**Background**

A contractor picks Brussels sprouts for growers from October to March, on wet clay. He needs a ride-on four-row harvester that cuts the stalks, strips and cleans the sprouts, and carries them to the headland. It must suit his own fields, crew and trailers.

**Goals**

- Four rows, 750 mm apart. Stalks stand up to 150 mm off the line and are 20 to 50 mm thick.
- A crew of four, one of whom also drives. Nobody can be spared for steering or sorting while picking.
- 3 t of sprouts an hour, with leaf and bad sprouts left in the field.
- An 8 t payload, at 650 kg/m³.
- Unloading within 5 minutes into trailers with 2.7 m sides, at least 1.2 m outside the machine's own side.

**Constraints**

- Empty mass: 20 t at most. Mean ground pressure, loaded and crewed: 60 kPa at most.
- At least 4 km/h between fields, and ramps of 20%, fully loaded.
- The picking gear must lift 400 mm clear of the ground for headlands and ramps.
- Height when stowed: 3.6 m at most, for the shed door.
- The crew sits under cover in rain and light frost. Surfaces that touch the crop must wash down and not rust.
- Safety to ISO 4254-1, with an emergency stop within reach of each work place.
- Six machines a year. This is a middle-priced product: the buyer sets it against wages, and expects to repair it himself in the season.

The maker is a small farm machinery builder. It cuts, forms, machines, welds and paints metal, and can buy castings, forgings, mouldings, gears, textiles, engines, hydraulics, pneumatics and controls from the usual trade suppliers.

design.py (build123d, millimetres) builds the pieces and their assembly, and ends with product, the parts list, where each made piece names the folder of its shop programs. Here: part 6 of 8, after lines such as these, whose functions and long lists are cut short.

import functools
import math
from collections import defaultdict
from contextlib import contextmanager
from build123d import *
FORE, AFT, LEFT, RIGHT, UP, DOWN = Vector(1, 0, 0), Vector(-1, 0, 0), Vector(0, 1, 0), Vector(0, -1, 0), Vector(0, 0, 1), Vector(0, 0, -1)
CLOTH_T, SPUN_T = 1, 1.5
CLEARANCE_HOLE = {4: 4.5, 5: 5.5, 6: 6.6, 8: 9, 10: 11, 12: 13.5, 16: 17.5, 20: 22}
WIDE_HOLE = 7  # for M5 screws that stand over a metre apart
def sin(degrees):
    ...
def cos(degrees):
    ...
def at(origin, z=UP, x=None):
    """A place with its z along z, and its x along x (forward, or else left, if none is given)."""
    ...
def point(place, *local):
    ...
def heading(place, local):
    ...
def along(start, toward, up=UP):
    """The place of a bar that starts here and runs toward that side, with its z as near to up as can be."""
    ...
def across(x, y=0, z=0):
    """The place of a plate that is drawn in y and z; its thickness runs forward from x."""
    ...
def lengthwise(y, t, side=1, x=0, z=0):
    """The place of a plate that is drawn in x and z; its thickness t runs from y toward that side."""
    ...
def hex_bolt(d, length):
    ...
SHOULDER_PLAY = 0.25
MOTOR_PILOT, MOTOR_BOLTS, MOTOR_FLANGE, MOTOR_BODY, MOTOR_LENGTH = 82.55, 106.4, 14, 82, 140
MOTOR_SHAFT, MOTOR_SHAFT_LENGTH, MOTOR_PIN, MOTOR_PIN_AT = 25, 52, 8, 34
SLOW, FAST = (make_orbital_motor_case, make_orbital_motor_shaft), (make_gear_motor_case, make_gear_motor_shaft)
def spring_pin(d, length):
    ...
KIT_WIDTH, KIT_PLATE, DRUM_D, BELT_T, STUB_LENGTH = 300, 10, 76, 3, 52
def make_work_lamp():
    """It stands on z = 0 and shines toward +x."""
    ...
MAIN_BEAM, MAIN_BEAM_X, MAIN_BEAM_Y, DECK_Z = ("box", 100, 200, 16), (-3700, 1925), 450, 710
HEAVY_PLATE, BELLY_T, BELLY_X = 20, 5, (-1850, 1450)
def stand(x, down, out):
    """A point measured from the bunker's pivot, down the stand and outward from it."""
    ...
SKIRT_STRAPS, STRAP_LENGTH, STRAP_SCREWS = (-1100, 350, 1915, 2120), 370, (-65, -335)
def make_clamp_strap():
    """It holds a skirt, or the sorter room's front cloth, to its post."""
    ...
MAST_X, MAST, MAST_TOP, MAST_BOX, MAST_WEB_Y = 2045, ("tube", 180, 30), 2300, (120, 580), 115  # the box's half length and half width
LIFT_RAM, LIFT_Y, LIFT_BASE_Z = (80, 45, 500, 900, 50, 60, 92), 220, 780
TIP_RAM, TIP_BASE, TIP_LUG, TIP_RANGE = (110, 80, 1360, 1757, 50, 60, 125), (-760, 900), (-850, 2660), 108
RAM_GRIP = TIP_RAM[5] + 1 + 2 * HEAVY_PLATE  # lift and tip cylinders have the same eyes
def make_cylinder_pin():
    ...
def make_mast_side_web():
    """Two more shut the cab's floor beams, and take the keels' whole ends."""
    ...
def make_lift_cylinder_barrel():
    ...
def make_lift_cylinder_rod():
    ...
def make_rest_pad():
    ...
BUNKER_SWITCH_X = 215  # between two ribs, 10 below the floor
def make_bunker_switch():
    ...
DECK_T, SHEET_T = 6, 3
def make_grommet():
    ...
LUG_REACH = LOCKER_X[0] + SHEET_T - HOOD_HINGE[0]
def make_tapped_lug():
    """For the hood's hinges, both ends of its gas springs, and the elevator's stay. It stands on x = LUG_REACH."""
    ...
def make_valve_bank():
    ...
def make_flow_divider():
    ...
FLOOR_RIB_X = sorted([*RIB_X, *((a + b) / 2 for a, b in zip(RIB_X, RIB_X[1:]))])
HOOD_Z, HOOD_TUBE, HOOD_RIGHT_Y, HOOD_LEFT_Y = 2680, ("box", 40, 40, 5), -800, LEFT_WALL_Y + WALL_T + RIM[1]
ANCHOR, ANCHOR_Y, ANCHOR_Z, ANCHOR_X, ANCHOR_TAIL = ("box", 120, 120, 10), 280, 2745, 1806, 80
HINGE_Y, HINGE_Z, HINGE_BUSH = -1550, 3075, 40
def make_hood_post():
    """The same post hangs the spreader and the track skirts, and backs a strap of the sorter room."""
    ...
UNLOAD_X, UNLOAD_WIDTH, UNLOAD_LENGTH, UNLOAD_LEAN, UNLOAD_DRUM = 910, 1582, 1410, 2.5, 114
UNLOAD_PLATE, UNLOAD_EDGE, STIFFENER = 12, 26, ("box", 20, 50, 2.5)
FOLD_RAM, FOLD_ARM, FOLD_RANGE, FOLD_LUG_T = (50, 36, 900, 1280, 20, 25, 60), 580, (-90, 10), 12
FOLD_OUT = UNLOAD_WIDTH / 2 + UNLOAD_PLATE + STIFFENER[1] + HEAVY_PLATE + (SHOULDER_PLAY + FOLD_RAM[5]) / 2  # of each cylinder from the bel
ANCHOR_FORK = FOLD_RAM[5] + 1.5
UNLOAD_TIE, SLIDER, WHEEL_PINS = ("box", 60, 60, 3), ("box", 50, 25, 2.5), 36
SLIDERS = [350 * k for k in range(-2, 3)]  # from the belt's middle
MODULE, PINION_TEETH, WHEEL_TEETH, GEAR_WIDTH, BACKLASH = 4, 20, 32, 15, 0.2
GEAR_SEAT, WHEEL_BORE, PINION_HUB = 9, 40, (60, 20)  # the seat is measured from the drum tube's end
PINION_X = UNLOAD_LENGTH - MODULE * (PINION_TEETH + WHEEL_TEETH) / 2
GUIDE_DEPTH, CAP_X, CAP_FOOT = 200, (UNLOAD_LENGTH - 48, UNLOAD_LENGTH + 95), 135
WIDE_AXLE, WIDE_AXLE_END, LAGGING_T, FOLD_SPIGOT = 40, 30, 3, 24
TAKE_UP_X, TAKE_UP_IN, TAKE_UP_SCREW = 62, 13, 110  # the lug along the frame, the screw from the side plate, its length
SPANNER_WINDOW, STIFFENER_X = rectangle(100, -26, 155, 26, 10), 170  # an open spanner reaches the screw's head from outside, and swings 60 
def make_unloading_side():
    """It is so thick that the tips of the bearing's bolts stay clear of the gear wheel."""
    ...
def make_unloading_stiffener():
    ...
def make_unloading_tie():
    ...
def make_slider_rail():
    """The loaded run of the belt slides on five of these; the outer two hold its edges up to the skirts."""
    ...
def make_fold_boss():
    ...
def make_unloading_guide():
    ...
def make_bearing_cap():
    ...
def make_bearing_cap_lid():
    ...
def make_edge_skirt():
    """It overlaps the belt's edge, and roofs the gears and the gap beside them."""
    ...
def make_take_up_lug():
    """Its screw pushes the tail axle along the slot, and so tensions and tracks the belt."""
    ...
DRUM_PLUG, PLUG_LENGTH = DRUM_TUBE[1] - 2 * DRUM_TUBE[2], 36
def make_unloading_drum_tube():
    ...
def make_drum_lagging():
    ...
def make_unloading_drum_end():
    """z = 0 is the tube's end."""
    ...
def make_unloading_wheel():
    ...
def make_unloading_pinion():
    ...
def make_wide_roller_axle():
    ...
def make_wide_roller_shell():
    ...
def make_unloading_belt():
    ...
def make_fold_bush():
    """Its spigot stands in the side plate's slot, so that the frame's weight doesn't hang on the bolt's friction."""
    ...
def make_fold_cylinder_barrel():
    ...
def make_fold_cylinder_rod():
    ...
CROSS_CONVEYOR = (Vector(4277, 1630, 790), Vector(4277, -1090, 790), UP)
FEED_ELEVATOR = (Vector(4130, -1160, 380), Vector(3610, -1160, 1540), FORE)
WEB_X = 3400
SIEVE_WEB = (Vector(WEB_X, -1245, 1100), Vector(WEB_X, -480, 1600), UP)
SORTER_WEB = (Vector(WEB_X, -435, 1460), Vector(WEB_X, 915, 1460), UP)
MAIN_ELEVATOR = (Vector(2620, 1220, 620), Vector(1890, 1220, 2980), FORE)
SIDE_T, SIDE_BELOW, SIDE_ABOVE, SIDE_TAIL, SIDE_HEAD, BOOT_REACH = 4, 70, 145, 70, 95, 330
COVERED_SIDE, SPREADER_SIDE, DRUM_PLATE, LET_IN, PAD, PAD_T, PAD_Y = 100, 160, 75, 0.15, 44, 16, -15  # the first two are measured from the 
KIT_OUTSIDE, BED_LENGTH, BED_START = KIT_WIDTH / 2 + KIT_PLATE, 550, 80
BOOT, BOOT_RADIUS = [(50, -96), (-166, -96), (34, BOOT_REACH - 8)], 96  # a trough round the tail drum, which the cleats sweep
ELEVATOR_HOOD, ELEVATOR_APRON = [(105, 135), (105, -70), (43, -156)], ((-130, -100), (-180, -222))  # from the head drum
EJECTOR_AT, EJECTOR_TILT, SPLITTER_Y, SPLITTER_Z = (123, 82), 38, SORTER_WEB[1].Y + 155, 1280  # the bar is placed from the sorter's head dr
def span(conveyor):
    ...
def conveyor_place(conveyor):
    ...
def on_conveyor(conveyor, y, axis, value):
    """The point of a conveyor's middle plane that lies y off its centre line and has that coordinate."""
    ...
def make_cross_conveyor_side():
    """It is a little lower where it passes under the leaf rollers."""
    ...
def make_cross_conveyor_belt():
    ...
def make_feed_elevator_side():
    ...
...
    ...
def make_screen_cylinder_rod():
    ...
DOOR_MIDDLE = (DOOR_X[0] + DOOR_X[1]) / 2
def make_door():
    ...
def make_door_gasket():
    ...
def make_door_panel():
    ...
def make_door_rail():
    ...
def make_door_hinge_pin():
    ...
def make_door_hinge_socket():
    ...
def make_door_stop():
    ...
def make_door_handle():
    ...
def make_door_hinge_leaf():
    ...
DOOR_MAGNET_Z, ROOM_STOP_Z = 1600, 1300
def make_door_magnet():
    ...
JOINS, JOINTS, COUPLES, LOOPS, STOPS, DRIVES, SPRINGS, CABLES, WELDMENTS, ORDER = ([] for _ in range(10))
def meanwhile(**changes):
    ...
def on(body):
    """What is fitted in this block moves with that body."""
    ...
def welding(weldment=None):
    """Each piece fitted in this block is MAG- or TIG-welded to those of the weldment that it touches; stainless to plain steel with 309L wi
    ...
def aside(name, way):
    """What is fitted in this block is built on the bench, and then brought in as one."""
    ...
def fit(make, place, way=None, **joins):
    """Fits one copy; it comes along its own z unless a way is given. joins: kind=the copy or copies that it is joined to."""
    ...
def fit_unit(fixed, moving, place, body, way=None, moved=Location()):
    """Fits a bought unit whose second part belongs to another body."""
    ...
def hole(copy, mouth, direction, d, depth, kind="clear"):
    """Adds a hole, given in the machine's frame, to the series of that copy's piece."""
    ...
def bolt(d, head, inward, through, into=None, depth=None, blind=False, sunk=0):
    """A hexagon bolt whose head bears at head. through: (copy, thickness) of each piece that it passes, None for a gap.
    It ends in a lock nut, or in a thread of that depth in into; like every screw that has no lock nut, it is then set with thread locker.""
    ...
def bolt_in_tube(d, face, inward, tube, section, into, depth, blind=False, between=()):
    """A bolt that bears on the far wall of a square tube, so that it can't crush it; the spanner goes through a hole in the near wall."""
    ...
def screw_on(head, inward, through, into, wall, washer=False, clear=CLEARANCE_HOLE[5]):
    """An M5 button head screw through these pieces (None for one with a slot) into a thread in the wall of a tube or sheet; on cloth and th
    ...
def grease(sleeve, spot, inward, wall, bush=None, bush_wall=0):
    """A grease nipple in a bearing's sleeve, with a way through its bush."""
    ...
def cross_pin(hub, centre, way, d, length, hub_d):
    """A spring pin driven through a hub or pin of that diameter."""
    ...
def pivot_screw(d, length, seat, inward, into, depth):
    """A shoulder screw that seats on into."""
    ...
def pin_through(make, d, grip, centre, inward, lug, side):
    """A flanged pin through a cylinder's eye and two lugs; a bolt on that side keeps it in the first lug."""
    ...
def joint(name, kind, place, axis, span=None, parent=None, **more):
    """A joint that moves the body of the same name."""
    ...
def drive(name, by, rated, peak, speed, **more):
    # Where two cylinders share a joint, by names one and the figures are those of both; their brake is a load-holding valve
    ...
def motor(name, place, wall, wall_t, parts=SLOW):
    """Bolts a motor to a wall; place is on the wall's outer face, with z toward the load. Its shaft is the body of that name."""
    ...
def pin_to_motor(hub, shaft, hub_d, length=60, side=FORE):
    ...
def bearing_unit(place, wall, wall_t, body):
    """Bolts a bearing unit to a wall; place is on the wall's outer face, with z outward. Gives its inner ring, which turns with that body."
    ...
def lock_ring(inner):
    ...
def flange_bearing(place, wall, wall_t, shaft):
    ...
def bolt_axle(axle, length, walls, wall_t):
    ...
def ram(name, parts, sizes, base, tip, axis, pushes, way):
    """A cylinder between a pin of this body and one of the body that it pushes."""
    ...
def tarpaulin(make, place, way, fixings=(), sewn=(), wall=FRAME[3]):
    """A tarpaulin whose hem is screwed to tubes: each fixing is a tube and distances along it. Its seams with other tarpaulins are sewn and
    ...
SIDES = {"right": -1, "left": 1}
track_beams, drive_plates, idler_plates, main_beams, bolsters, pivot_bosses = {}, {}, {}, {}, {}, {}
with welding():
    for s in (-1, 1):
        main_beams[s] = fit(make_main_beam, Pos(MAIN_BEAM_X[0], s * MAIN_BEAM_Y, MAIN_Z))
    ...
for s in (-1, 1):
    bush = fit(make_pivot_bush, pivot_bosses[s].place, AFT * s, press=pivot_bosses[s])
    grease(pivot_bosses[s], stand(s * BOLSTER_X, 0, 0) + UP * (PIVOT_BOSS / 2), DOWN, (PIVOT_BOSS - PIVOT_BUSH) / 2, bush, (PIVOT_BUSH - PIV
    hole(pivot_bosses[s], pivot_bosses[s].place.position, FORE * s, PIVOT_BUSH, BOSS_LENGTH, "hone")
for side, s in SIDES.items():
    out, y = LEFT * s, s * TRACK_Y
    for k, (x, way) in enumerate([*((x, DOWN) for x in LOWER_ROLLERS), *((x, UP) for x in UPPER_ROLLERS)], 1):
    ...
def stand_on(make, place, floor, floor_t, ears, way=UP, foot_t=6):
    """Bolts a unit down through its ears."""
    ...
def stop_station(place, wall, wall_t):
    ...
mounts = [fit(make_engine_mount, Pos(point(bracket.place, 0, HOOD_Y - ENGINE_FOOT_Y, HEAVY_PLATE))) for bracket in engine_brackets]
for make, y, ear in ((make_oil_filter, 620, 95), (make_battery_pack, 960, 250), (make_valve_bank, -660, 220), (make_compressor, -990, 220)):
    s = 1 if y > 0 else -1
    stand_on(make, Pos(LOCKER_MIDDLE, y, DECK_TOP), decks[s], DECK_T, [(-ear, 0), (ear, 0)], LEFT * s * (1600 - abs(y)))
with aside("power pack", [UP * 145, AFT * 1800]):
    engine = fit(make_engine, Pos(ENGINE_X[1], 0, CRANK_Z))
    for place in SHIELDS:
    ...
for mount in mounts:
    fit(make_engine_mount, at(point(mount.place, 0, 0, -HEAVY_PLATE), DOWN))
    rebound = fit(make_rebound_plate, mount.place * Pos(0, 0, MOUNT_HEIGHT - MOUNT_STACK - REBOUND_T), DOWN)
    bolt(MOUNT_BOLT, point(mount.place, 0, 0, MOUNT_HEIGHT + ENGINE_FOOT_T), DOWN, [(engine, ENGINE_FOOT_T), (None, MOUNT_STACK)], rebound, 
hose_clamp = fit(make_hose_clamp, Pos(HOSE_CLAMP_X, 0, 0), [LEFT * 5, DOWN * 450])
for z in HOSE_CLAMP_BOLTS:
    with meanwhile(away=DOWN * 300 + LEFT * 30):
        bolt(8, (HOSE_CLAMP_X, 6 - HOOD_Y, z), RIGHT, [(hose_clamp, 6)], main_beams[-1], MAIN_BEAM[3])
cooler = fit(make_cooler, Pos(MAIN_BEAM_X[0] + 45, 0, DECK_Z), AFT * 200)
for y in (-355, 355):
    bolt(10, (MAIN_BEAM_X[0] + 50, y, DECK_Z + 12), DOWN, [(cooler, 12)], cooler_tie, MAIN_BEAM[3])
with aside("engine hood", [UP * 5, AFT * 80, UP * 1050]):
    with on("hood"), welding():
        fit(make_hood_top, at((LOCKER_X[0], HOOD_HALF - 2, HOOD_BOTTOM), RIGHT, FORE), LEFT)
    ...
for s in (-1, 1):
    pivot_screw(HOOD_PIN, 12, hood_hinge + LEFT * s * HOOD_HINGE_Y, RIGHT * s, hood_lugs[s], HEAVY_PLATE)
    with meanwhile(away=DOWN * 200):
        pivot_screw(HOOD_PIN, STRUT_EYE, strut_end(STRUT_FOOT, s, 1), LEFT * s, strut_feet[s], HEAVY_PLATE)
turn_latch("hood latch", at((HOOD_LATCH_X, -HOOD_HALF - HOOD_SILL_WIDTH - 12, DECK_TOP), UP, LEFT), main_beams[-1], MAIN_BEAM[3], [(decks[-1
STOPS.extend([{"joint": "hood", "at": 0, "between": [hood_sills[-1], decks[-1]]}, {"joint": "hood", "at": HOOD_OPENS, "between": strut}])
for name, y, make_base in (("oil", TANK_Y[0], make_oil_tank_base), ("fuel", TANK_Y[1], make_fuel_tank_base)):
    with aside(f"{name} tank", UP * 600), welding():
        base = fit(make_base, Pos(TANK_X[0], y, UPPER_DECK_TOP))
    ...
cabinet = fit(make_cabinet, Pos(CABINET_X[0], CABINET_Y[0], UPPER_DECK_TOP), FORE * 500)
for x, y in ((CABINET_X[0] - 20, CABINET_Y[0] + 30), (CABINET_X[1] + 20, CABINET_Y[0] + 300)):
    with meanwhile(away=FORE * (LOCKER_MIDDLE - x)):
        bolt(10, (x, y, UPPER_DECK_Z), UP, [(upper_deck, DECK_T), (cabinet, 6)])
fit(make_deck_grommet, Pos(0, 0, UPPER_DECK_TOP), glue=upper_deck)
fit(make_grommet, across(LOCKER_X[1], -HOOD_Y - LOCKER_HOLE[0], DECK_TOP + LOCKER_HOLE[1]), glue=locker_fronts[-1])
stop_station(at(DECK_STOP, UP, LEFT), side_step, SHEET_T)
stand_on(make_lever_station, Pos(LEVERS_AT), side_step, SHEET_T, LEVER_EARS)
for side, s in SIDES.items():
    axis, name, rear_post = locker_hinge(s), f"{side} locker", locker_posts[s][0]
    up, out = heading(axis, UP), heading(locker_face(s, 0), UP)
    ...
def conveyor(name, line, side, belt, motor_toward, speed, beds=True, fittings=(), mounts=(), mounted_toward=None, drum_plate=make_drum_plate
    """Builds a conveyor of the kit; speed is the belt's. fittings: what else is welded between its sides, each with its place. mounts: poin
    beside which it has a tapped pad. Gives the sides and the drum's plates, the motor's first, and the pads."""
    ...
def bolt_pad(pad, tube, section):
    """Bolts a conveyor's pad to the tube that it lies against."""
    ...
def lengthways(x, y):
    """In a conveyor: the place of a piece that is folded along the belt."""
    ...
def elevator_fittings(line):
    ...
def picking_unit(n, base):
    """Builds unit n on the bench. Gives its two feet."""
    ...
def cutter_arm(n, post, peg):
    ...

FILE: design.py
# ------------------------------------------------------------------------ Cab
def edge_strip(make, place, length, side, covers, tube, count):
    """An aluminium strip that screws a cover to its tube; place runs along the tube's outer face."""
    out, under = LEFT * side, [(cover, CLOTH_T) for cover in covers]
    strip = fit(make, Pos(out * (CLOTH_T * len(under) + STRIP[1] / 2)) * place, out)
    for k in range(count):
        screw_on(point(strip.place, 85 + (length - 170) * k / (count - 1), 0) + out * (STRIP[1] / 2), -out, [(strip, STRIP[1]), *under], tube, FRAME[3], clear=WIDE_HOLE)


def tie_up(valance, reach):
    """A cord from the edge strip round the roll to the underside of the sill."""
    (out, down), bend, off = VALANCE_ROLL, VALANCE_BEND + CLOTH_T, TIE_CORD
    top, low = off - VALANCE_LAP, -down - off
    way = [(STRIP[1] + off, top, FORE), (out - bend, top, FORE), (out + off, -VALANCE_LAP - bend, RIGHT), (out + off, bend - down, RIGHT),
           (out - bend, low, AFT), (bend, low, AFT), (-off, bend - down, LEFT), (-off, (STRIP[2] - F) / 2, LEFT)]
    CABLES.append({"d": TIE_CORD, "finish": "#b4b8bc plastic", "through": [["cab", tuple(point(valance.place, x, y, reach)), tuple(heading(valance.place, toward))] for x, y, toward in way]})


joint("cab", "slide", (MAST_X, 0, GUIDE_Z[0]), UP, (0, LIFT_RAM[2]))
for side, s in SIDES.items():
    foot, out = Vector(MAST_X, s * LIFT_Y, LIFT_BASE_Z), LEFT * s
    lift_ram = ram(f"{side} lift", (make_lift_cylinder_barrel, make_lift_cylinder_rod), LIFT_RAM, foot, foot + UP * LIFT_RAM[3], RIGHT, "cab", UP)
    pin_through(make_cylinder_pin, LIFT_RAM[4], RAM_GRIP, foot, out, lift_feet[s, -s], UP)
FACES = {-1: RIGHT_FACE, 1: LEFT_FACE}
WALL_Y = {s: FACES[s] - s * F / 2 for s in (-1, 1)}
POST_X, ROOM_WALL_Y, POST_FOOT = (ROOM_X[0] + F / 2, ROOM_X[1] - F / 2), ROOM_LEFT - F / 2, SILL_Z + F
upright_at = lambda x, y, z=POST_FOOT: along((x, y, z), UP, AFT)
crosswise = lambda x, z, y=RIGHT_FACE: along((x, y, z), LEFT)

with on("cab"), aside("cab", UP * 1600):
    with welding():
        fit(make_floor_beam, Pos(ROOM_X[0], -MAIN_BEAM_Y, SILL_Z - FLOOR_BEAM[2] / 2))
        rear_sill = fit(make_room_front_header, crosswise(POST_X[0], SILL_Z + F / 2))
        fit(make_floor_beam, Pos(ROOM_X[0], MAIN_BEAM_Y, SILL_Z - FLOOR_BEAM[2] / 2), DOWN)
        for s in (-1, 1):
            fit(make_mast_side_web, across(FLOOR_BEAM_END - HEAVY_PLATE, s * MAIN_BEAM_Y, SILL_Z) * Rot(0, 0, 180))
        fit(make_cross_sill, crosswise(POST_X[1], SILL_Z + F / 2))
        bearers = [fit(make_bearer, crosswise(UNIT_X + x, SILL_Z + BEARER[2] / 2, BEARER_START)) for x in UNIT_FEET]
        middle_floor = fit(make_middle_floor, Pos(0, 0, SILL_Z))
        sleeves = []
        for s in (-1, 1):
            y = s * MAIN_BEAM_Y
            fit(make_upright, upright_at(UPRIGHT_X + UPRIGHT[2] / 2, y, SILL_Z), UP)
            fit(make_carriage_tie, Pos(0, y, 0) * CARRIAGE_TIE[0], LEFT * s)
            fit(make_keel, Pos(0, y, 0) * KEEL[0], FORE)
            for z in GUIDE_Z:
                fit(make_guide_lug, Pos(MAST_X, y, z - HEAVY_PLATE / 2), AFT)
                sleeves.append(fit(make_guide_sleeve, Pos(MAST_X, y, z - GUIDE_SLEEVE[2] / 2)))
        fit(make_lift_beam, crosswise(UPRIGHT_X + UPRIGHT[2] / 2, UPRIGHT_TOP - 75, UPRIGHT[1] / 2 - MAIN_BEAM_Y))
        lift_lugs = {(s, side): fit(make_lift_lug, lengthwise(s * LIFT_Y + side * (LIFT_RAM[5] + 1) / 2, HEAVY_PLATE, side, MAST_X, LIFT_TOP_Z), AFT) for s in (-1, 1) for side in (-1, 1)}
        seat_beam = fit(make_seat_beam, crosswise(CUTTER_X, SEAT_BEAM_Z + SEAT_BEAM[2] / 2, RIGHT_FACE + PAN_IN + PAN_T), FORE)
        seat_arms = [fit(make_seat_arm, Pos(CUTTER_X + SEAT_BEAM[1] / 2, y - UNIT_OFFSET, SEAT_BEAM_Z + SEAT_BEAM[2] - SEAT_ARM[2] / 2)) for y in ROWS]
        cutter_posts = [fit(make_cutter_post, Pos(CUTTER_X, y, CUTTER_Z), DOWN) for y in ROWS]
        cutter_pegs = [fit(make_cutter_peg, Pos(CUTTER_X, y + CUTTER_PEG, CUTTER_Z), DOWN) for y in ROWS]
        for y in (WALL_Y[-1], ROOM_WALL_Y):
            fit(make_room_rail, Pos(ROOM_X[0] + F, y, SILL_Z + F / 2))
        right_floor = fit(make_right_floor, Pos(ROOM_X[0] + F, RIGHT_FACE + F, FLOOR_TOP - DECK_T))
        fit(make_left_floor, Pos(ROOM_X[0] + F, MAIN_BEAM_Y + FLOOR_BEAM[1] / 2, FLOOR_TOP - DECK_T))
        fit(make_corner_sill, CORNER_SILL[0], UP)
        fit(make_corner_skirt, at(CORNER_SILL[0].position + DOWN * (F / 2), heading(CORNER_SILL[0], UP), heading(CORNER_SILL[0], FORE)), DOWN)
        door_posts = [fit(make_room_post, upright_at(x, WALL_Y[-1]), UP) for x in (POST_X[0], DOOR_POST_X, POST_X[1])]
        left_post = fit(make_room_post, upright_at(POST_X[1], ROOM_WALL_Y), UP)
        elevator_posts = [fit(make_inner_post, upright_at(p.X, ROOM_WALL_Y), UP) for p in ELEVATOR_BOLTS]
        sieve_posts = [fit(make_inner_post, upright_at(POST_X[1], y), UP) for y in SIEVE_POSTS]
        sorter_posts = [fit(make_inner_post, upright_at(POST_X[1], y), UP) for y in SORTER_POSTS]
        bay_post = fit(make_inner_post, upright_at(POST_X[1], BAY_Y - F / 2), UP)
        rear_header = fit(make_room_rear_header, crosswise(POST_X[0], ROOM_TOP - F / 2))
        front_header = fit(make_room_front_header, crosswise(POST_X[1], ROOM_TOP - F / 2))
        strap_post = fit(make_hood_post, along((ROOM_X[1] - HOOD_TUBE[1] / 2, ROOM_STRAPS[1], ROOM_TOP - F), DOWN, LEFT), DOWN)
        top_rails = [fit(make_room_rail, Pos(ROOM_X[0] + F, y, ROOM_TOP - F / 2)) for y in (WALL_Y[-1], ROOM_TREAD_Y, ROOM_WALL_Y)]
        for y in ROOM_JOISTS:
            fit(make_room_rail, Pos(ROOM_X[0] + F, y, ROOM_TOP - F / 2))
        bay_header = fit(make_bay_header, crosswise(BAY_X + F / 2, ROOM_TOP - F / 2, ROOM_LEFT))
        bay_rail = fit(make_short_rail, Pos(BAY_X + F, BAY_Y - F / 2, ROOM_TOP - F / 2))
        stay_lug = fit(make_tapped_lug, lengthwise(ROOM_LEFT - STAY_OFF, HEAVY_PLATE, -1, BAY_X - 50, ROOM_TOP + LUG_REACH) * Rot(0, 0, -90), UP)
        fit(make_cab_corner_post, upright_at(POST_X[1], WALL_Y[1]), UP)
        rails = {}
        for s in (-1, 1):
            shift, out = Pos(0, WALL_Y[s], 0), LEFT * s
            for key, make, member in (("sill", make_cab_sill, SILL), ("waist", make_waist_rail, WAIST_RAIL), ("cant", make_cant_rail, CANT_RAIL), ("nose", make_nose_post, NOSE_POST), ("roof", make_roof_rail, ROOF_RAIL)):
                rails[key, s] = fit(make, shift * member[0], out)
            rails["mullion", s] = fit(make_mullion, upright_at(MULLION_X - 15, FACES[s] - s * 15, WINDOW_Z[0]), out)
            fit(make_seat_beam_hanger, upright_at(CUTTER_X, FACES[s] - s * (PAN_IN + PAN_T + 20), SEAT_BEAM_Z + SEAT_BEAM[2]), out)
            fit(make_right_pan if s < 0 else make_left_pan, lengthwise(FACES[s] - s * PAN_IN, PAN_T, -s), out)
            rails["bracket", s] = fit(make_screen_ram_bracket, lengthwise(FACES[s] - s * F, HEAVY_PLATE, -s, *SCREEN_RAM_BASE), -out)
        vent_rail = fit(make_short_rail, Pos(ROOM_X[1], WALL_Y[-1], VENT_Z[1] + F / 2), RIGHT)
        fit(make_roof_bow, crosswise(ROOM_X[1] + F / 2, roof(roof_down(ROOM_X[1] + F)).Z - F / 2, RIGHT_FACE + F))
        bows = [fit(make_roof_bow, along(roof(down, RIGHT_FACE + F, -F / 2), LEFT, ROOF_UP)) for down in ROOF_BOWS]
        HEADER_DOWN = ROOF_LENGTH - 5 - HEADER[1] / 2
        header = fit(make_roof_header, along(roof(HEADER_DOWN, RIGHT_FACE + F, -HEADER[2] / 2), LEFT, ROOF_UP))
        purlins = {y: fit(make_purlin, Pos(0, y, 0) * PURLIN[0]) for y in sorted({*PURLINS, *TREAD_PURLINS})}
        front_purlins = {y: fit(make_short_rail, along(roof(ROOF_BOWS[0] + F / 2, y, -F / 2), ROOF_DOWN)) for y in TREAD_PURLINS}
        screen_lugs = [fit(make_screen_hinge_lug, at(SCREEN_HINGE + LEFT * y, RIGHT, ROOF_DOWN), DOWN) for y in SCREEN_HINGES]
        suction_pipe = fit(make_suction_pipe, upright_at(*PIPE_AT, PIPE_Z[0]), LEFT)
        fit(make_lower_step, Pos(STEP_X[2], WALL_Y[-1] - 3, SILL_Z), DOWN)
        fit(make_upper_step, Pos(STEP_X[0], WALL_Y[-1] - 3, SILL_Z), RIGHT)
        for z in DOOR_HINGES:
            fit(make_door_hinge_pin, Pos(DOOR_AXIS + UP * z), RIGHT)
        door_stop = fit(make_door_stop, Pos(DOOR_AXIS + UP * (DOOR_RAIL_Z - KIT_PLATE / 2)), RIGHT)
        feed_bolts = [on_conveyor(FEED_ELEVATOR, 80, UP, z) for z in (SILL_Z + F / 2, WINDOW_Z[0] - F / 2)]
        feed_spacers = [fit(make_elevator_spacer, along((p.X, RIGHT_FACE + F, p.Z), LEFT), LEFT) for p in feed_bolts]
    for sleeve in sleeves:
        bush, r = fit(make_guide_bush, sleeve.place, press=sleeve), GUIDE_SLEEVE[0] / 2
        wall, bush_wall = r - GUIDE_SLEEVE[1] / 2, (GUIDE_SLEEVE[1] - MAST[1]) / 2
        grease(sleeve, point(sleeve.place, -r, 0, GUIDE_SLEEVE[2] - 35), FORE, wall, bush, bush_wall)
        hole(sleeve, point(sleeve.place, -r, 0, 30), FORE, 8, wall + 0.5, "drill")
        hole(sleeve, sleeve.place.position, UP, *GUIDE_SLEEVE[1:], "hone")
        hole(bush, point(sleeve.place, wall - r - 0.5, 0, 30), FORE, 8, bush_wall + 1, "drill")
        fit(spring_pin(8, 16), at(point(sleeve.place, -r, 0, 30), FORE), AFT * 25, press=sleeve)  # keeps the bush from creeping out
    stand_on(make_flow_divider, at((DIVIDER_X[1], DIVIDER_Y, SILL_Z + DECK_T), UP, LEFT), middle_floor, DECK_T, [(-158, -125), (158, 125)], [UP * 60, RIGHT * DIVIDER_Y, AFT * 1400])

    # The crop's way: cross conveyor, feed elevator, sieve web, under the fan's cone onto the sorter web, chute, main elevator. It is fitted from its far end.
    with meanwhile(away=AFT * 1300 + LEFT * 300):
        left_cover = tarpaulin(make_room_left_cover, lengthwise(ROOM_LEFT, CLOTH_T), LEFT * 100, [(left_post, 100, 900, 1750), (elevator_posts[0], 480, 1700)])
    tarpaulin(make_bay_rear_cover, across(BAY_X - CLOTH_T), AFT, [(bay_header, 80, 420)])
    with aside("main elevator", [LEFT * 80, Vector(-200, 0, 660), LEFT * 800]):
        top, foot = (Vector(span(MAIN_ELEVATOR) + x, y) for x, y in ELEVATOR_APRON)
        fittings = [*elevator_fittings(MAIN_ELEVATOR), (make_elevator_cover, lengthways(COVER_START, 80), LEFT),
                    (make_elevator_cover, at((BOOT[0][0], BOOT[0][1] + COVER_DEPTH - 2, 0), FORE, UP), RIGHT), (make_elevator_apron, along(top, foot - top, AFT), RIGHT)]
        _, head_cheeks, pads = conveyor("main elevator", MAIN_ELEVATOR, make_main_elevator_side, make_main_elevator_belt, RIGHT, 800, fittings=fittings,
                                        mounts=ELEVATOR_BOLTS, mounted_toward=RIGHT, drum_plate=make_elevator_head_cheek)
        head = conveyor_place(MAIN_ELEVATOR) * Pos(span(MAIN_ELEVATOR), 0)
        cover = fit(make_elevator_head_cover, head * lengthways(HEAD_COVER_START, 0), heading(head, LEFT) * 100)
        for wall, way in zip(head_cheeks, (LEFT, RIGHT)):
            for x in (HEAD_COVER_START + 40, 65):
                screw_on(point(head, x, COVERED_SIDE - 12) - way * (KIT_OUTSIDE + GUARD_T), way, [(cover, GUARD_T)], wall, KIT_PLATE)
    for post, pad in zip(elevator_posts, pads):
        bolt_pad(pad, post, FRAME)
    with aside("chutes", [UP * 450, FORE * 2900]), welding():
        fit(make_sorter_chute, at((ROOM_X[1] + PAD_T + CHUTE_WIDTH / 2, SPLITTER_Y + 2, SPLITTER_Z), DOWN, FORE))
        fit(make_sorter_chute, at(CHUTE_LIP, (cos(CHUTE_FALL), 0, sin(CHUTE_FALL)), LEFT), LEFT)
        pads = [fit(make_conveyor_pad, at((ROOM_X[1] + PAD_T, ROOM_WALL_Y, SPLITTER_Z - down), AFT)) for down in (60, 300)]
    for pad in pads:
        bolt_pad(pad, left_post, FRAME)
    beside_posts = lambda line, posts: dict(mounts=[on_conveyor(line, PAD_Y, LEFT, y) for y in posts], mounted_toward=AFT)
    with aside("sorter web", FORE * 2900):
        walls, _, pads = conveyor("sorter web", SORTER_WEB, make_sorter_side, make_sorter_web, AFT, 1000, beds=False, **beside_posts(SORTER_WEB, SORTER_POSTS))
        ejectors = fit(make_ejector_bar, conveyor_place(SORTER_WEB) * Pos(span(SORTER_WEB) + EJECTOR_AT[0], EJECTOR_AT[1], -KIT_WIDTH / 2) * Rot(0, 0, -EJECTOR_TILT), UP)
        bolt_axle(ejectors, KIT_WIDTH, walls, SIDE_T)
    for post, pad in zip(sorter_posts, pads):
        bolt_pad(pad, post, FRAME)
    camera = fit(make_sorter_camera, at(CAMERA_AT, UP, LEFT), [FORE * 100, UP * 1400])
    for z in CAMERA_BOLTS:
        bolt_in_tube(12, (ROOM_X[1] - F, SORTER_POSTS[-1], CAMERA_AT.Z + z), FORE, sorter_posts[-1], FRAME, camera, 30, blind=True)
    # Under the roof the duct runs across to the sieve's head, where the leaf is lifted out of the falling crop
    DUCT_RUN, knee = 2 * (BEND_LEGS[0] - PIPE_LAP) + PIPE_Z[1] - PIPE_Z[0], Vector(*PIPE_AT, PIPE_Z[0] + PIPE_LAP - BEND_LEGS[1])
    onward = RIGHT.rotate(Axis.Z, math.degrees(math.asin((WEB_X - PIPE_AT[0]) / DUCT_RUN)))
    with aside("leaf duct", [DOWN * 120, FORE * 400, DOWN * 450, FORE * 2200]), welding():
        first_bend = fit(make_duct_bend, at(knee, DOWN, onward.cross(UP)))
        fit(make_suction_pipe, along(knee + onward * (BEND_LEGS[0] - PIPE_LAP), onward), onward)
        fit(make_duct_bend, at(knee + onward * DUCT_RUN, UP, onward.cross(UP)), onward)
        leaf_cone = fit(make_suction_cone, at(knee + onward * DUCT_RUN + DOWN * BEND_LEGS[1], DOWN))
    JOINS.append([first_bend, suction_pipe, "clamp"])
    with aside("sieve web", [FORE * 340, LEFT * 40, FORE * 2300]):
        _, _, pads = conveyor("sieve web", SIEVE_WEB, make_sieve_side, make_sieve_web, AFT, 800, beds=False, fittings=elevator_fittings(SIEVE_WEB)[:1], **beside_posts(SIEVE_WEB, SIEVE_POSTS))
    for post, pad in zip(sieve_posts, pads):
        bolt_pad(pad, post, FRAME)
    with aside("feed elevator", [UP * 245, FORE * 1000, LEFT * 40, DOWN * 195, FORE * 1500]):
        walls, *_ = conveyor("feed elevator", FEED_ELEVATOR, make_feed_elevator_side, make_feed_elevator_belt, LEFT, 800, fittings=elevator_fittings(FEED_ELEVATOR))
    for p, spacer in zip(feed_bolts, feed_spacers):
        bolt(12, p + RIGHT * (KIT_WIDTH / 2), RIGHT, [(walls[1], SIDE_T)], spacer, 30, blind=True)
    with aside("cross conveyor", FORE * 1400):
        _, _, pads = conveyor("cross conveyor", CROSS_CONVEYOR, make_cross_conveyor_side, make_cross_conveyor_belt, FORE, 500, fittings=elevator_fittings(CROSS_CONVEYOR)[1:],
                              **beside_posts(CROSS_CONVEYOR, (-820, 300, 1450)))
    for pad in pads:
        bolt_pad(pad, bearers[1], BEARER)
    for n, y in enumerate(ROWS, 1):
        with aside(f"unit {n}", [UP * 50, *[RIGHT * 30] * (n == len(ROWS)), FORE * 2300]):
            feet = picking_unit(n, Pos(UNIT_X, y + UNIT_OFFSET, BEARER_TOP + KIT_PLATE + UNIT_BELOW))
        for foot, bearer, away in zip(feet, bearers, (AFT * 130 + UP * 20, AFT * 330 + UP * 20)):
            for v in (-FOOT_BOLT, FOOT_BOLT):
                with meanwhile(away=away):
                    bolt(10, point(foot.place, 0, v, KIT_PLATE), DOWN, [(foot, KIT_PLATE)], bearer, BEARER[3])
    for n, (y, arm) in enumerate(zip(ROWS, seat_arms), 1):
        seat = fit(make_seat, Pos(SEAT_X, y - UNIT_OFFSET, SEAT_BEAM_Z + SEAT_BEAM[2]))
        for x in (100, 300):
            bolt_in_tube(10, point(seat.place, x, 0, -SEAT_ARM[2]), UP, arm, SEAT_ARM, seat, 30, blind=True)
        cutter_arm(n, cutter_posts[n - 1], cutter_pegs[n - 1])
    sensor = fit(make_steering_sensor, at((CUTTER_X, ROWS[STEERING_ROW - 1] + SENSOR_Y, SEAT_BEAM_Z), DOWN, AFT), AFT * 100)
    for u in (-11, 11):
        bolt(8, point(sensor.place, u, -34, 6), UP, [(sensor, 6)], seat_beam, SEAT_BEAM[3])
    for x in CAB_VALVES:
        stand_on(make_valve_bank, at((x, -950, FLOOR_TOP), UP, LEFT), right_floor, DECK_T, [(-220, 0), (220, 0)])
    for y in HOSE_WAYS:
        fit(make_grommet, Pos(HOSE_WAY_X, y, SILL_Z + DECK_T), glue=middle_floor)
    stand_on(make_junction_box, Pos(*JUNCTION_AT, FLOOR_TOP), right_floor, DECK_T, [(-150, 0), (150, 0)])
    cord_switch = fit(make_cord_switch, at((CORD_X, LEFT_FACE - F, WINDOW_Z[1] + F / 2), RIGHT))
    for u in (-40, 40):
        screw_on(point(cord_switch.place, u, 0, 4), LEFT, [(cord_switch, 4)], rails["cant", 1], FRAME[3])
    console = fit(make_console, Pos(5080, LEFT_FACE - F, WINDOW_Z[0] - F / 2), RIGHT)
    for x in (-120, 120):
        bolt_in_tube(8, point(console.place, x, F), RIGHT, rails["waist", 1], FRAME, console, 20, blind=True)
    cab_lamp = fit(make_cab_lamp, at(roof(ROOF_BOWS[1], CAB_Y, -F), -ROOF_UP, ROOF_DOWN))
    for v in (-622, 622):
        screw_on(point(cab_lamp.place, 0, v, 3), ROOF_UP, [(cab_lamp, 3)], bows[1], FRAME[3], washer=True, clear=CLEARANCE_HOLE[8])
    guard = fit(make_elevator_guard, lengthwise(RIGHT_FACE + F, 6, 1, WINDOW_X[-1] + 45, WINDOW_Z[0] + 10), [FORE * 700, LEFT * 100, FORE * 1500])
    for x in (300, 560):
        screw_on((guard.place.position.X + x, RIGHT_FACE + F + 6, WINDOW_Z[1] + F / 2), RIGHT, [(guard, 6)], rails["cant", -1], FRAME[3])

    joint("screen", "hinge", SCREEN_HINGE, LEFT, SCREEN_RANGE)
    with on("screen"), aside("screen", heading(SCREEN_PLACE, FORE) * 200):
        with welding():
            fit(make_screen_long_tube, SCREEN_PLACE * along((SCREEN_X[0] + SCREEN_TUBE[1] / 2, -SCREEN_HALF, 0), LEFT))
            for s in (-1, 1):
                fit(make_screen_side_tube, SCREEN_PLACE * Pos(SCREEN_X[0] + SCREEN_TUBE[1], s * (SCREEN_HALF - SCREEN_TUBE[1] / 2)))
                fit(make_screen_side_tube, SCREEN_PLACE * Pos(SCREEN_X[0] + SCREEN_TUBE[1], s * PANE_PITCH / 2))
                rails["ram lug", s] = fit(make_screen_ram_lug, SCREEN_PLACE * lengthwise(s * (CAB_HALF - F), HEAVY_PLATE, -s, *SCREEN_RAM_TIP), DOWN)
            fit(make_screen_long_tube, SCREEN_PLACE * along((SCREEN_X[1] - SCREEN_TUBE[1] / 2, -SCREEN_HALF, 0), LEFT))
            for y in SCREEN_HINGES:
                fit(make_screen_hinge_eye, SCREEN_PLACE * lengthwise(y + (SCREEN_RAM[5] + SHOULDER_PLAY - SCREEN_EYE_T) / 2, SCREEN_EYE_T), UP)
            face = fit(make_screen_face, SCREEN_PLACE * Pos(0, 0, SCREEN_TUBE[2] / 2))
        for k in (-1, 0, 1):
            gasket = fit(make_screen_gasket, face.place * Pos(PANE_X, k * PANE_PITCH, 2), glue=face)
            fit(make_screen_pane, gasket.place * Pos(0, 0, 3), glue=gasket)
    for lug in screen_lugs:
        pivot_screw(SCREEN_RAM[4], SCREEN_RAM[5], lug.place.position, RIGHT, lug, HEAVY_PLATE)
    for side, s in SIDES.items():
        foot, tip = Vector(SCREEN_RAM_BASE[0], CAB_Y + s * SCREEN_RAM_Y, SCREEN_RAM_BASE[1]), point(SCREEN_PLACE, SCREEN_RAM_TIP[0], s * SCREEN_RAM_Y, SCREEN_RAM_TIP[1])
        screen_ram = ram(f"{side} screen", (make_screen_cylinder_barrel, make_screen_cylinder_rod), SCREEN_RAM, foot, tip, LEFT, "screen", [LEFT * -s * 60, DOWN * 250, FORE * 1500])
        beside = LEFT * s * (SCREEN_RAM[5] + SHOULDER_PLAY) / 2
        pivot_screw(SCREEN_RAM[4], SCREEN_RAM[5], foot + beside, LEFT * s, rails["bracket", s], HEAVY_PLATE)
        with on("screen"):
            pivot_screw(SCREEN_RAM[4], SCREEN_RAM[5], tip + beside, LEFT * s, rails["ram lug", s], HEAVY_PLATE)
    drive("screen", screen_ram, 600, 780, 10, brake=True)

    # Covers
    roof_place = at(roof(0), ROOF_UP, ROOF_DOWN)
    roof_cover = tarpaulin(make_roof_cover, roof_place, UP * 300, [*((rails["roof", s], 100, 1000, 1700) for s in (-1, 1)), (bows[0], 1700, 2400), (bows[1], 1000, 2100), (purlins[PURLINS[0]], 60)])
    for s, make_cover, make_window in ((-1, make_right_cover, make_right_window), (1, make_left_cover, make_left_window)):
        out, face = LEFT * s, Pos(0, FACES[s], 0)
        cover = tarpaulin(make_cover, lengthwise(FACES[s], CLOTH_T, s), out, sewn=[roof_cover])
        fit(make_window, lengthwise(FACES[s], CLOTH_T, s, WINDOW_X[s], WINDOW_Z[0]), out, sew=cover)
        edge_strip(make_waist_strip, face * WAIST_RAIL[0], WAIST_RAIL[1][0], s, [cover], rails["waist", s], 4)
        for k in (0, 1):
            edge_strip(make_nose_strip, face * CANT_RAIL[0] * Pos(5 + k * (ROOM_X[1] - ROOM_X[0] + 2), 0, 0), ROOM_X[1] - ROOM_X[0], s, [cover], rails["cant", s], 3)
        edge_strip(make_nose_strip, face * NOSE_POST[0] * Pos(55, 0, 0), ROOM_X[1] - ROOM_X[0], s, [cover], rails["nose", s], 3)
        valance = fit(make_valance, at((ROOM_X[1] + VALANCE_LENGTH * (s < 0), FACES[s] + s * CLOTH_T, SILL_Z + (F - STRIP[2]) / 2), FORE * s, out), out)
        edge_strip(make_waist_strip, face * SILL[0], WAIST_RAIL[1][0], s, [valance, cover], rails["sill", s], 4)
        for reach in VALANCE_TIES:
            tie_up(valance, reach)
        if s > 0:
            fit(make_left_vent_pane, lengthwise(LEFT_FACE + CLOTH_T, CLOTH_T, 1, 3290, 1280), out, sew=cover)
        else:
            flap = fit(make_vent_flap, at((VENT_X[1] - 10, RIGHT_FACE - CLOTH_T, VENT_Z[1] + 5), AFT, RIGHT), out)
            for x in (VENT_X[0] + 35, VENT_X[1] - 35):
                screw_on((x, RIGHT_FACE - CLOTH_T - 2, VENT_Z[1] + F / 2), LEFT, [(flap, 2), (cover, CLOTH_T)], vent_rail, FRAME[3])
    for start in (LEFT_FACE, CAB_Y):
        rain_flap = fit(make_rain_flap, at(roof(ROOF_LENGTH, start, CLOTH_T), RIGHT, ROOF_DOWN), ROOF_UP)
        for y in (100, CAB_HALF / 2, CAB_HALF - 100):
            screw_on(roof(ROOF_LENGTH - 25, start - y, CLOTH_T + 2), -ROOF_UP, [(rain_flap, 2), (roof_cover, CLOTH_T)], header, HEADER[3])
    for y in (-1120, 0, 1120):
        lamp = fit(make_work_lamp, at(roof(ROOF_LENGTH - 68, CAB_Y + y, CLOTH_T), ROOF_UP, ROOF_DOWN))
        screw_on(point(lamp.place, -16, 0, 4), -ROOF_UP, [(lamp, 4), (roof_cover, CLOTH_T)], header, HEADER[3])
    tread = fit(make_roof_tread_plate, roof_place * Pos(250, PURLINS[1] - ROOF_TREAD[1] / 2, CLOTH_T))
    for y in TREAD_PURLINS:
        for down, tube in ((272, purlins[y]), (670, purlins[y]), (1068, front_purlins[y])):
            screw_on(roof(down, y, CLOTH_T + SHEET_T), -ROOF_UP, [(tread, SHEET_T), (roof_cover, CLOTH_T)], tube, FRAME[3])
    fit(make_roof_boot, Pos(*PIPE_AT, PIPE_Z[1]), UP * 300, glue=roof_cover)
    cover = tarpaulin(make_room_front_cover, across(ROOM_X[1]), FORE * 5, [(front_header, 150, 1500, 2850), *((post, 1555) for post in (door_posts[2], left_post, sieve_posts[0]))])
    for post in (sorter_posts[1], strap_post):
        strap = fit(make_clamp_strap, across(ROOM_X[1] + CLOTH_T, post.place.position.Y, ROOM_TOP - 10), FORE * 10)
        for z in STRAP_SCREWS:
            screw_on(point(strap.place, 0, z, 3), AFT, [(strap, 3), (cover, CLOTH_T)], post, FRAME[3])
    rear_cover = tarpaulin(make_room_rear_cover, across(ROOM_X[0] - CLOTH_T), AFT * 400, [(rear_header, 150, 880, 1620, 2350), (rear_sill, 150, 750, 2100, 2350), (door_posts[0], 600, 1250), (elevator_posts[0], 750, 1250)])
    cover = tarpaulin(make_room_side_cover, lengthwise(RIGHT_FACE, CLOTH_T, -1), RIGHT)
    frame = fit(make_room_side_frame, lengthwise(RIGHT_FACE - CLOTH_T, 2, -1), RIGHT)
    for x, post, heights in ((DOOR_POST_X + 10, door_posts[1], (930, 1780, 2520)), (POST_X[1], door_posts[2], (900, 1700, 2550))):
        for z in heights:
            screw_on((x, RIGHT_FACE - CLOTH_T - 2, z), LEFT, [(frame, 2), (cover, CLOTH_T)], post, FRAME[3])
    bay_cover = tarpaulin(make_bay_side_cover, lengthwise(BAY_Y, CLOTH_T), LEFT, [(bay_rail, 60, 480)])
    room_top = tarpaulin(make_room_top_cover, Pos(0, 0, ROOM_TOP), UP, [(rear_header, 1650), (front_header, 1650), (bay_rail, 300)])
    eye = at(STAY[0].position, RIGHT, heading(STAY[0], FORE))
    for z in (-STAY_OFF, -KNIFE_WASHER):
        fit(make_knife_washer, eye * Pos(0, 0, z))
    stay = fit(make_elevator_stay, eye, FORE * 30)
    bolt(8, point(eye, 0, 0, KIT_PLATE), LEFT, [(stay, KIT_PLATE), (None, STAY_OFF)], head_cheeks[0], KIT_PLATE)
    bolt(8, point(stay.place, STAY[1][0], 0, 0), RIGHT, [(stay, KIT_PLATE)], stay_lug, HEAVY_PLATE)
    tread = fit(make_room_tread_plate, at((ROOM_X[1], RIGHT_FACE, ROOM_TOP), UP, LEFT))
    for x, tube in zip(POST_X, (rear_header, front_header)):
        for y in (RIGHT_FACE + 80, ROOM_TREAD_Y - 80):
            screw_on((x, y, ROOM_TOP + SHEET_T), DOWN, [(tread, SHEET_T)], tube, FRAME[3], clear=WIDE_HOLE)
    edge_strip(make_nose_strip, Pos(ROOM_X[0], RIGHT_FACE, ROOM_TOP - STRIP[2] / 2), ROOM_X[1] - ROOM_X[0], -1, [], top_rails[0], 3)
    heater = fit(make_heater, Pos(POST_X[1], BAY_Y + CLOTH_T, ROOF_Z + 15), LEFT)
    for z in (60, 280):
        bolt_in_tube(8, point(heater.place, 0, -CLOTH_T - F, z), LEFT, bay_post, FRAME, heater, 20, blind=True, between=[(bay_cover, CLOTH_T)])

    # Leaf fan: it sucks leaf from the head of the sieve web and blows it out through the right wall.
    with aside("fan bearer", UP * 300), welding():
        fan_bearer = fit(make_fan_bearer, at((0, FAN_BEARER_Y[1], 0), RIGHT, FORE))
        fit(make_roof_hook, Pos(ROOF_HOOK_X, FAN_BEARER_Y[0], FAN_BASE_Z - ROOF_HOOK[1] / 2), RIGHT)
    for y, tube in ((WALL_Y[-1], rails["roof", -1]), (PURLINS[0], purlins[PURLINS[0]])):
        head = roof(roof_down(FAN_BEARER_X[1]) + FAN_BEARER_FOOT - 17, y, CLOTH_T + FAN_BEARER_T)
        bolt(8, head, -ROOF_UP, [(fan_bearer, FAN_BEARER_T), (roof_cover, CLOTH_T)], tube, FRAME[3])
    with aside("fan", UP * 700):
        with welding():
            fan_base = fit(make_fan_base, Pos(0, 0, FAN_BASE_Z))
            fit(make_fan_front, across(VENT_X[1] - SHEET_T, *FAN_AXIS), UP)
            fit(make_fan_scroll, across(VENT_X[0] + SHEET_T, *FAN_AXIS), AFT)
            fan_back = fit(make_fan_back, across(FAN_BACK_X, *FAN_AXIS), AFT)
            spine = fit(make_fan_spine, across(VENT_X[1], *FAN_AXIS))
            fit(make_fan_pedestal, across(PEDESTAL_X, *FAN_AXIS))
            fit(make_fan_pedestal, at((PEDESTAL_X + PEDESTAL_LENGTH, *FAN_AXIS), AFT, RIGHT), FORE)
            bracket = fit(make_fan_motor_bracket, across(PEDESTAL_X + PEDESTAL_LENGTH, *FAN_AXIS))
            fit(make_outlet_back, across(VENT_X[0] + 2), DOWN)
            fit(make_outlet_apron, lengthwise(OUTLET_Y, 2), RIGHT)
            for x, way in ((VENT_X[0], AFT), (VENT_X[1] - 2, FORE)):
                fit(make_outlet_cheek, across(x), way)
        casing, drive_end = (at((x, *FAN_AXIS), AFT, LEFT) for x in (PEDESTAL_X, PEDESTAL_X + PEDESTAL_LENGTH))
        inner = bearing_unit(at(casing.position, FORE, LEFT), spine, SPINE_T, "fan")
        with on("fan"):
            spindle = fit(make_fan_shaft, drive_end, FORE * 220)
        lock_ring(inner)
        case, shaft = motor("fan", drive_end * Pos(0, 0, -KIT_PLATE), bracket, KIT_PLATE, FAST)
        pin_to_motor(spindle, shaft, SAW_HUB)
        valve = fit(make_fan_valve, at(point(case.place, 0, 0, 20 - MOTOR_LENGTH), FORE, LEFT))
        for u in (-28, 28):
            bolt(8, point(valve.place, u, 0, FAN_VALVE[2]), AFT, [(valve, FAN_VALVE[2])], case, 16, blind=True)
        with on("fan"), aside("impeller", AFT * 250), welding():
            disc = fit(make_impeller_disc, casing * Pos(0, 0, 17))
            hub = fit(make_saw_hub, casing * Pos(0, 0, SPINE_T + 2))
            for k in range(IMPELLER_BLADES):
                fit(make_impeller_blade, disc.place * Rot(0, 0, 360 * k / IMPELLER_BLADES) * at((0, SHEET_T / 2, DECK_T), RIGHT, FORE), AFT)
            fit(make_impeller_ring, disc.place * Pos(0, 0, DECK_T + IMPELLER_WIDTH))
        with on("fan"):
            centre = point(casing, 0, 0, MOTOR_PIN_AT)
            hole(spindle, centre + LEFT * (MOTOR_SHAFT / 2), RIGHT, MOTOR_PIN, MOTOR_SHAFT, "drill")
            JOINS.append([cross_pin(hub, centre, LEFT, MOTOR_PIN, 60, SAW_HUB), spindle, "press"])
        drive("fan", [case, shaft], 35, 55, 12000)
    for x, y in ((VENT_X[1] + 35, FAN_Y[0]), *((FAN_BEARER_X[1] - 25, FAN_AXIS[0] + s * (PEDESTAL_HALF + 20)) for s in (-1, 1))):
        bolt(8, (x, y, FAN_FLOOR), DOWN, [(fan_base, FAN_BASE_T)], fan_bearer, FAN_BEARER_T)
    with aside("fan inlet", AFT), welding():
        inlet = fit(make_inlet_cover, across(FAN_BACK_X - SHEET_T, *FAN_AXIS))
        spigot = fit(make_inlet_spigot, along((FAN_BACK_X - SHEET_T, *FAN_AXIS), AFT), AFT)
    for angle in (45, 135, 225, 315):
        screw_on(point(inlet.place, (IMPELLER_D / 2 + 21) * cos(angle), (IMPELLER_D / 2 + 21) * sin(angle)), FORE, [(inlet, SHEET_T)], fan_back, FAN_BACK_T)
    bend = fit(make_duct_bend, Pos(*PIPE_AT, DUCT_Z), clamp=suction_pipe)
    fit(make_suction_hose, Pos(3520, *FAN_AXIS), "threaded", clamp=[spigot, bend])  # it flexes, and is pushed onto each spigot in turn

    # Door: it drops onto two pins, and a magnet holds it shut. While it is open, the magnet's switch keeps webs, elevators and fan stopped.
    magnet = fit(make_door_magnet, at((DOOR_POST_X - F / 2, RIGHT_FACE, DOOR_MAGNET_Z), AFT, DOWN))
    for u in (-22, 22):
        screw_on(point(magnet.place, u, -14, 4), FORE, [(magnet, 4)], door_posts[1], FRAME[3])
    stop_station(at((DOOR_POST_X, RIGHT_FACE + F, ROOM_STOP_Z), LEFT, UP), door_posts[1], FRAME[3])
    joint("door", "hinge", DOOR_AXIS + UP * DOOR_HINGES[0], DOWN, (0, DOOR_OPENS), lifts_off=True)
    with on("door"), aside("door", [UP * 35, RIGHT * 200]):
        with welding():
            door = fit(make_door, lengthwise(RIGHT_FACE, SHEET_T, -1))
            for z in DOOR_HINGES:
                fit(make_door_hinge_leaf, lengthwise(RIGHT_FACE - SHEET_T, 10, -1, DOOR_AXIS.X + HINGE_D / 2, z))
                fit(make_door_hinge_socket, Pos(DOOR_AXIS + UP * z), AFT)
            fit(make_door_rail, Pos(DOOR_X[0] + 18, RIGHT_FACE + DOOR_RAIL[1] / 2, DOOR_RAIL_Z), LEFT)
            fit(make_door_handle, Pos(DOOR_X[1] - 45, RIGHT_FACE - SHEET_T, DOOR_RAIL_Z), RIGHT)
        for z in DOOR_PANELS:
            gasket = fit(make_door_gasket, door.place * Pos(DOOR_MIDDLE, z, SHEET_T), glue=door)
            fit(make_door_panel, door.place * Pos(DOOR_MIDDLE, z), LEFT, glue=gasket)
    STOPS.extend([{"joint": "door", "at": 0, "between": [door, door_posts[1]]}, {"joint": "door", "at": DOOR_OPENS, "between": [door, door_stop]}])

with on("cab"):
    for s in (-1, 1):
        pin_through(make_cylinder_pin, LIFT_RAM[4], RAM_GRIP, Vector(MAST_X, s * LIFT_Y, LIFT_TOP_Z), LEFT * s, lift_lugs[s, -s], FORE)
drive("cab", lift_ram, 110000, 180000, 50, brake=True)

# ------------------------------------------------------------------------ Bunker and unloading belts
def unloading_belt(name, s):
    """The belt on the front (s = 1) or rear half of the bunker. Its motor is at the outer end."""
    base = at((s * UNLOAD_X, HINGE_Y, HINGE_Z), AFT, (0, -sin(UNLOAD_LEAN), cos(UNLOAD_LEAN)))
    half, up, carrying = UNLOAD_WIDTH / 2, heading(base, FORE), heading(base, LEFT)
    fold = joint(f"{name} fold", "hinge", base.position, FORE, FOLD_RANGE)

    def side(e, z=0, t=0):
        """A place z outward of the inner face of the plate at end e, for a piece t thick."""
        return base * Pos(0, 0, -e * (half + z) - t * (e > 0))

    def end(e, x, z):
        """A place on an axis at x, z outward of that face, looking outward."""
        return at(point(side(e, z), x, 0), FORE * e, carrying)

    with on(fold), aside(fold, up * 200):
        with welding():
            walls = {s: fit(make_unloading_side, side(s, 0, UNLOAD_PLATE))}
            for x in (270, 760, 1120):
                fit(make_unloading_tie, base * along((x, 0, -half), UP, LEFT), FORE * -s)
            for z in SLIDERS:
                fit(make_slider_rail, base * along((80, (UNLOAD_TIE[2] + SLIDER[2]) / 2, z), FORE, LEFT), carrying)
            walls[-s] = fit(make_unloading_side, side(-s, 0, UNLOAD_PLATE), FORE * -s)
            bosses, lugs = {}, {}
            for e in (-1, 1):
                stiffener = fit(make_unloading_stiffener, side(e, UNLOAD_PLATE + STIFFENER[1] / 2) * at((STIFFENER_X, 0, 0), LEFT, FORE), FORE * e)
                hole(stiffener, end(e, FOLD_ARM, UNLOAD_PLATE).position, FORE * e, 18, STIFFENER[1])  # room for the pivot screw's tip
                bosses[e] = fit(make_fold_boss, end(e, FOLD_ARM, UNLOAD_PLATE + STIFFENER[1]))
                fit(make_unloading_guide, side(e, -2, 2), carrying)
                fit(make_edge_skirt, at(point(side(e), CAP_X[1] if e > 0 else 70, 0), up * -e, AFT * e), carrying)
                lugs[e] = fit(make_take_up_lug, at(point(side(e), TAKE_UP_X, 0), up, carrying * e), -carrying)
        with on(f"{name} belt"), aside(f"{name} drum", up * 200):
            with welding():
                tube = fit(make_unloading_drum_tube, along(end(-1, UNLOAD_LENGTH, -UNLOAD_EDGE).position, FORE))
                plugs = {e: fit(make_unloading_drum_end, end(e, UNLOAD_LENGTH, -UNLOAD_EDGE)) for e in (-1, 1)}
            lagging = fit(make_drum_lagging, at(tube.place.position, FORE), FORE * UNLOAD_WIDTH, glue=tube)
            wheel = fit(make_unloading_wheel, at(end(s, UNLOAD_LENGTH, GEAR_SEAT - UNLOAD_EDGE).position, FORE * s, -up), press=plugs[s])
            for face in (point(wheel.place, 0, u * WHEEL_PINS, GEAR_WIDTH) for u in (-1, 1)):
                hole(wheel, face, AFT * s, 8, GEAR_WIDTH, "drill")
                hole(plugs[s], face + AFT * s * GEAR_WIDTH, AFT * s, 8, GEAR_SEAT + PLUG_LENGTH, "drill")
                fit(spring_pin(8, 60), at(face, AFT * s), FORE * s * 70, press=[wheel, plugs[s]])
        joint(f"{name} belt", "hinge", point(base, UNLOAD_LENGTH, 0), FORE)
        for e in (-1, 1):
            flange_bearing(end(e, UNLOAD_LENGTH, UNLOAD_PLATE), walls[e], UNLOAD_PLATE, plugs[e])
        case, shaft = motor(f"{name} belt motor", at(end(s, PINION_X, UNLOAD_PLATE).position, FORE * -s, carrying), walls[s], UNLOAD_PLATE)
        with on(shaft.body):
            pinion = fit(make_unloading_pinion, at(end(s, PINION_X, GEAR_WIDTH + GEAR_SEAT - UNLOAD_EDGE).position, FORE * -s, up) * Rot(0, 0, 180 / PINION_TEETH), FORE * -s * 45)
        pin_to_motor(pinion, shaft, PINION_HUB[0] + 2, side=AFT)
        COUPLES.append({"follows": shaft.body, "drive": f"{name} belt", "ratio": s * WHEEL_TEETH / PINION_TEETH, "between": [pinion, wheel]})
        drive(f"{name} belt", [case, shaft], 400, 480, 500)
        for e in (-1, 1):
            seat = point(side(e, UNLOAD_PLATE), CAP_X[0] if e < 0 else CAP_X[1], 0)
            with aside(f"{name} cap {e}", FORE * e * 80), welding():
                cap = fit(make_bearing_cap, at(seat, up * -e, carrying))
                fit(make_bearing_cap_lid, at(point(side(e, UNLOAD_PLATE), CAP_X[1] + 2 * (e > 0), 0), up * -e, carrying), up)
            for x in (CAP_X[0] + 20, UNLOAD_LENGTH + 40):
                screw_on(point(side(e, UNLOAD_PLATE + 2), x, CAP_FOOT - 22), FORE * -e, [(cap, 2)], walls[e], UNLOAD_PLATE)
        tail = joint(f"{name} belt tail", "hinge", base.position, FORE)
        axle, shell = fit_unit(make_wide_roller_axle, make_wide_roller_shell, base * Pos(0, 0, -half), tail, -carrying)
        for e, lug in lugs.items():
            hole(lug, point(lug.place, 0, TAKE_UP_IN, HEAVY_PLATE), -up, 12, HEAVY_PLATE, "tap")
            fit(hex_bolt(12, TAKE_UP_SCREW), lug.place * Pos(0, TAKE_UP_IN, WIDE_AXLE / 2 + TAKE_UP_SCREW - TAKE_UP_X), up * 70)
        COUPLES.append({"follows": tail, "drive": f"{name} belt", "between": [shell, lagging], "belt": fit(make_unloading_belt, base, "wound")})  # laced
    for e in (-1, 1):
        with on(fold):
            bush = fit(make_fold_bush, end(e, 0, UNLOAD_PLATE), FORE * e * 40)
            bolt(16, point(bush.place, 0, 0, HEAVY_PLATE + 7), FORE * -e, [(None, HEAVY_PLATE + 7 + UNLOAD_PLATE)], axle, 40, blind=True)
        foot, tip = Vector(s * UNLOAD_X + e * FOLD_OUT, ANCHOR_Y, ANCHOR_Z), end(e, FOLD_ARM, FOLD_OUT - half).position
        fold_ram = ram(f"{name} {'outer' if e == s else 'inner'} fold", (make_fold_cylinder_barrel, make_fold_cylinder_rod), FOLD_RAM, foot, tip, AFT, fold, UP)
        pivot_screw(FOLD_RAM[4], 40, foot + AFT * s * ANCHOR_FORK / 2, AFT * s, anchor_lugs[s, e], HEAVY_PLATE)
        with on(fold):
            pivot_screw(FOLD_RAM[4], FOLD_RAM[5], point(bosses[e].place, 0, 0, HEAVY_PLATE), AFT * e, bosses[e], HEAVY_PLATE)
    drive(fold, fold_ram, 10000, 14000, 10, brake=True)  # where it unloads; folded flat, the cylinders give 5 kNm against the frame's own 1.6


pads = [fit(make_rest_pad, Pos(x, s * MAIN_BEAM_Y, DECK_Z)) for x in FLOOR_RIB_X for s in (-1, 1)]
for pad in pads:
    hole(main_beams[1 if pad.place.position.Y > 0 else -1], pad.place.position, DOWN, 16, MAIN_BEAM[3], "tap")
switch = fit(make_bunker_switch, Pos(BUNKER_SWITCH_X, MAIN_BEAM_Y, DECK_Z))
for v in (-11, 11):
    bolt(8, point(switch.place, -37, v, 8), DOWN, [(switch, 8)], main_beams[1], MAIN_BEAM[3])
joint("tip", "hinge", stand(0, 0, 0), FORE, (0, TIP_RANGE))
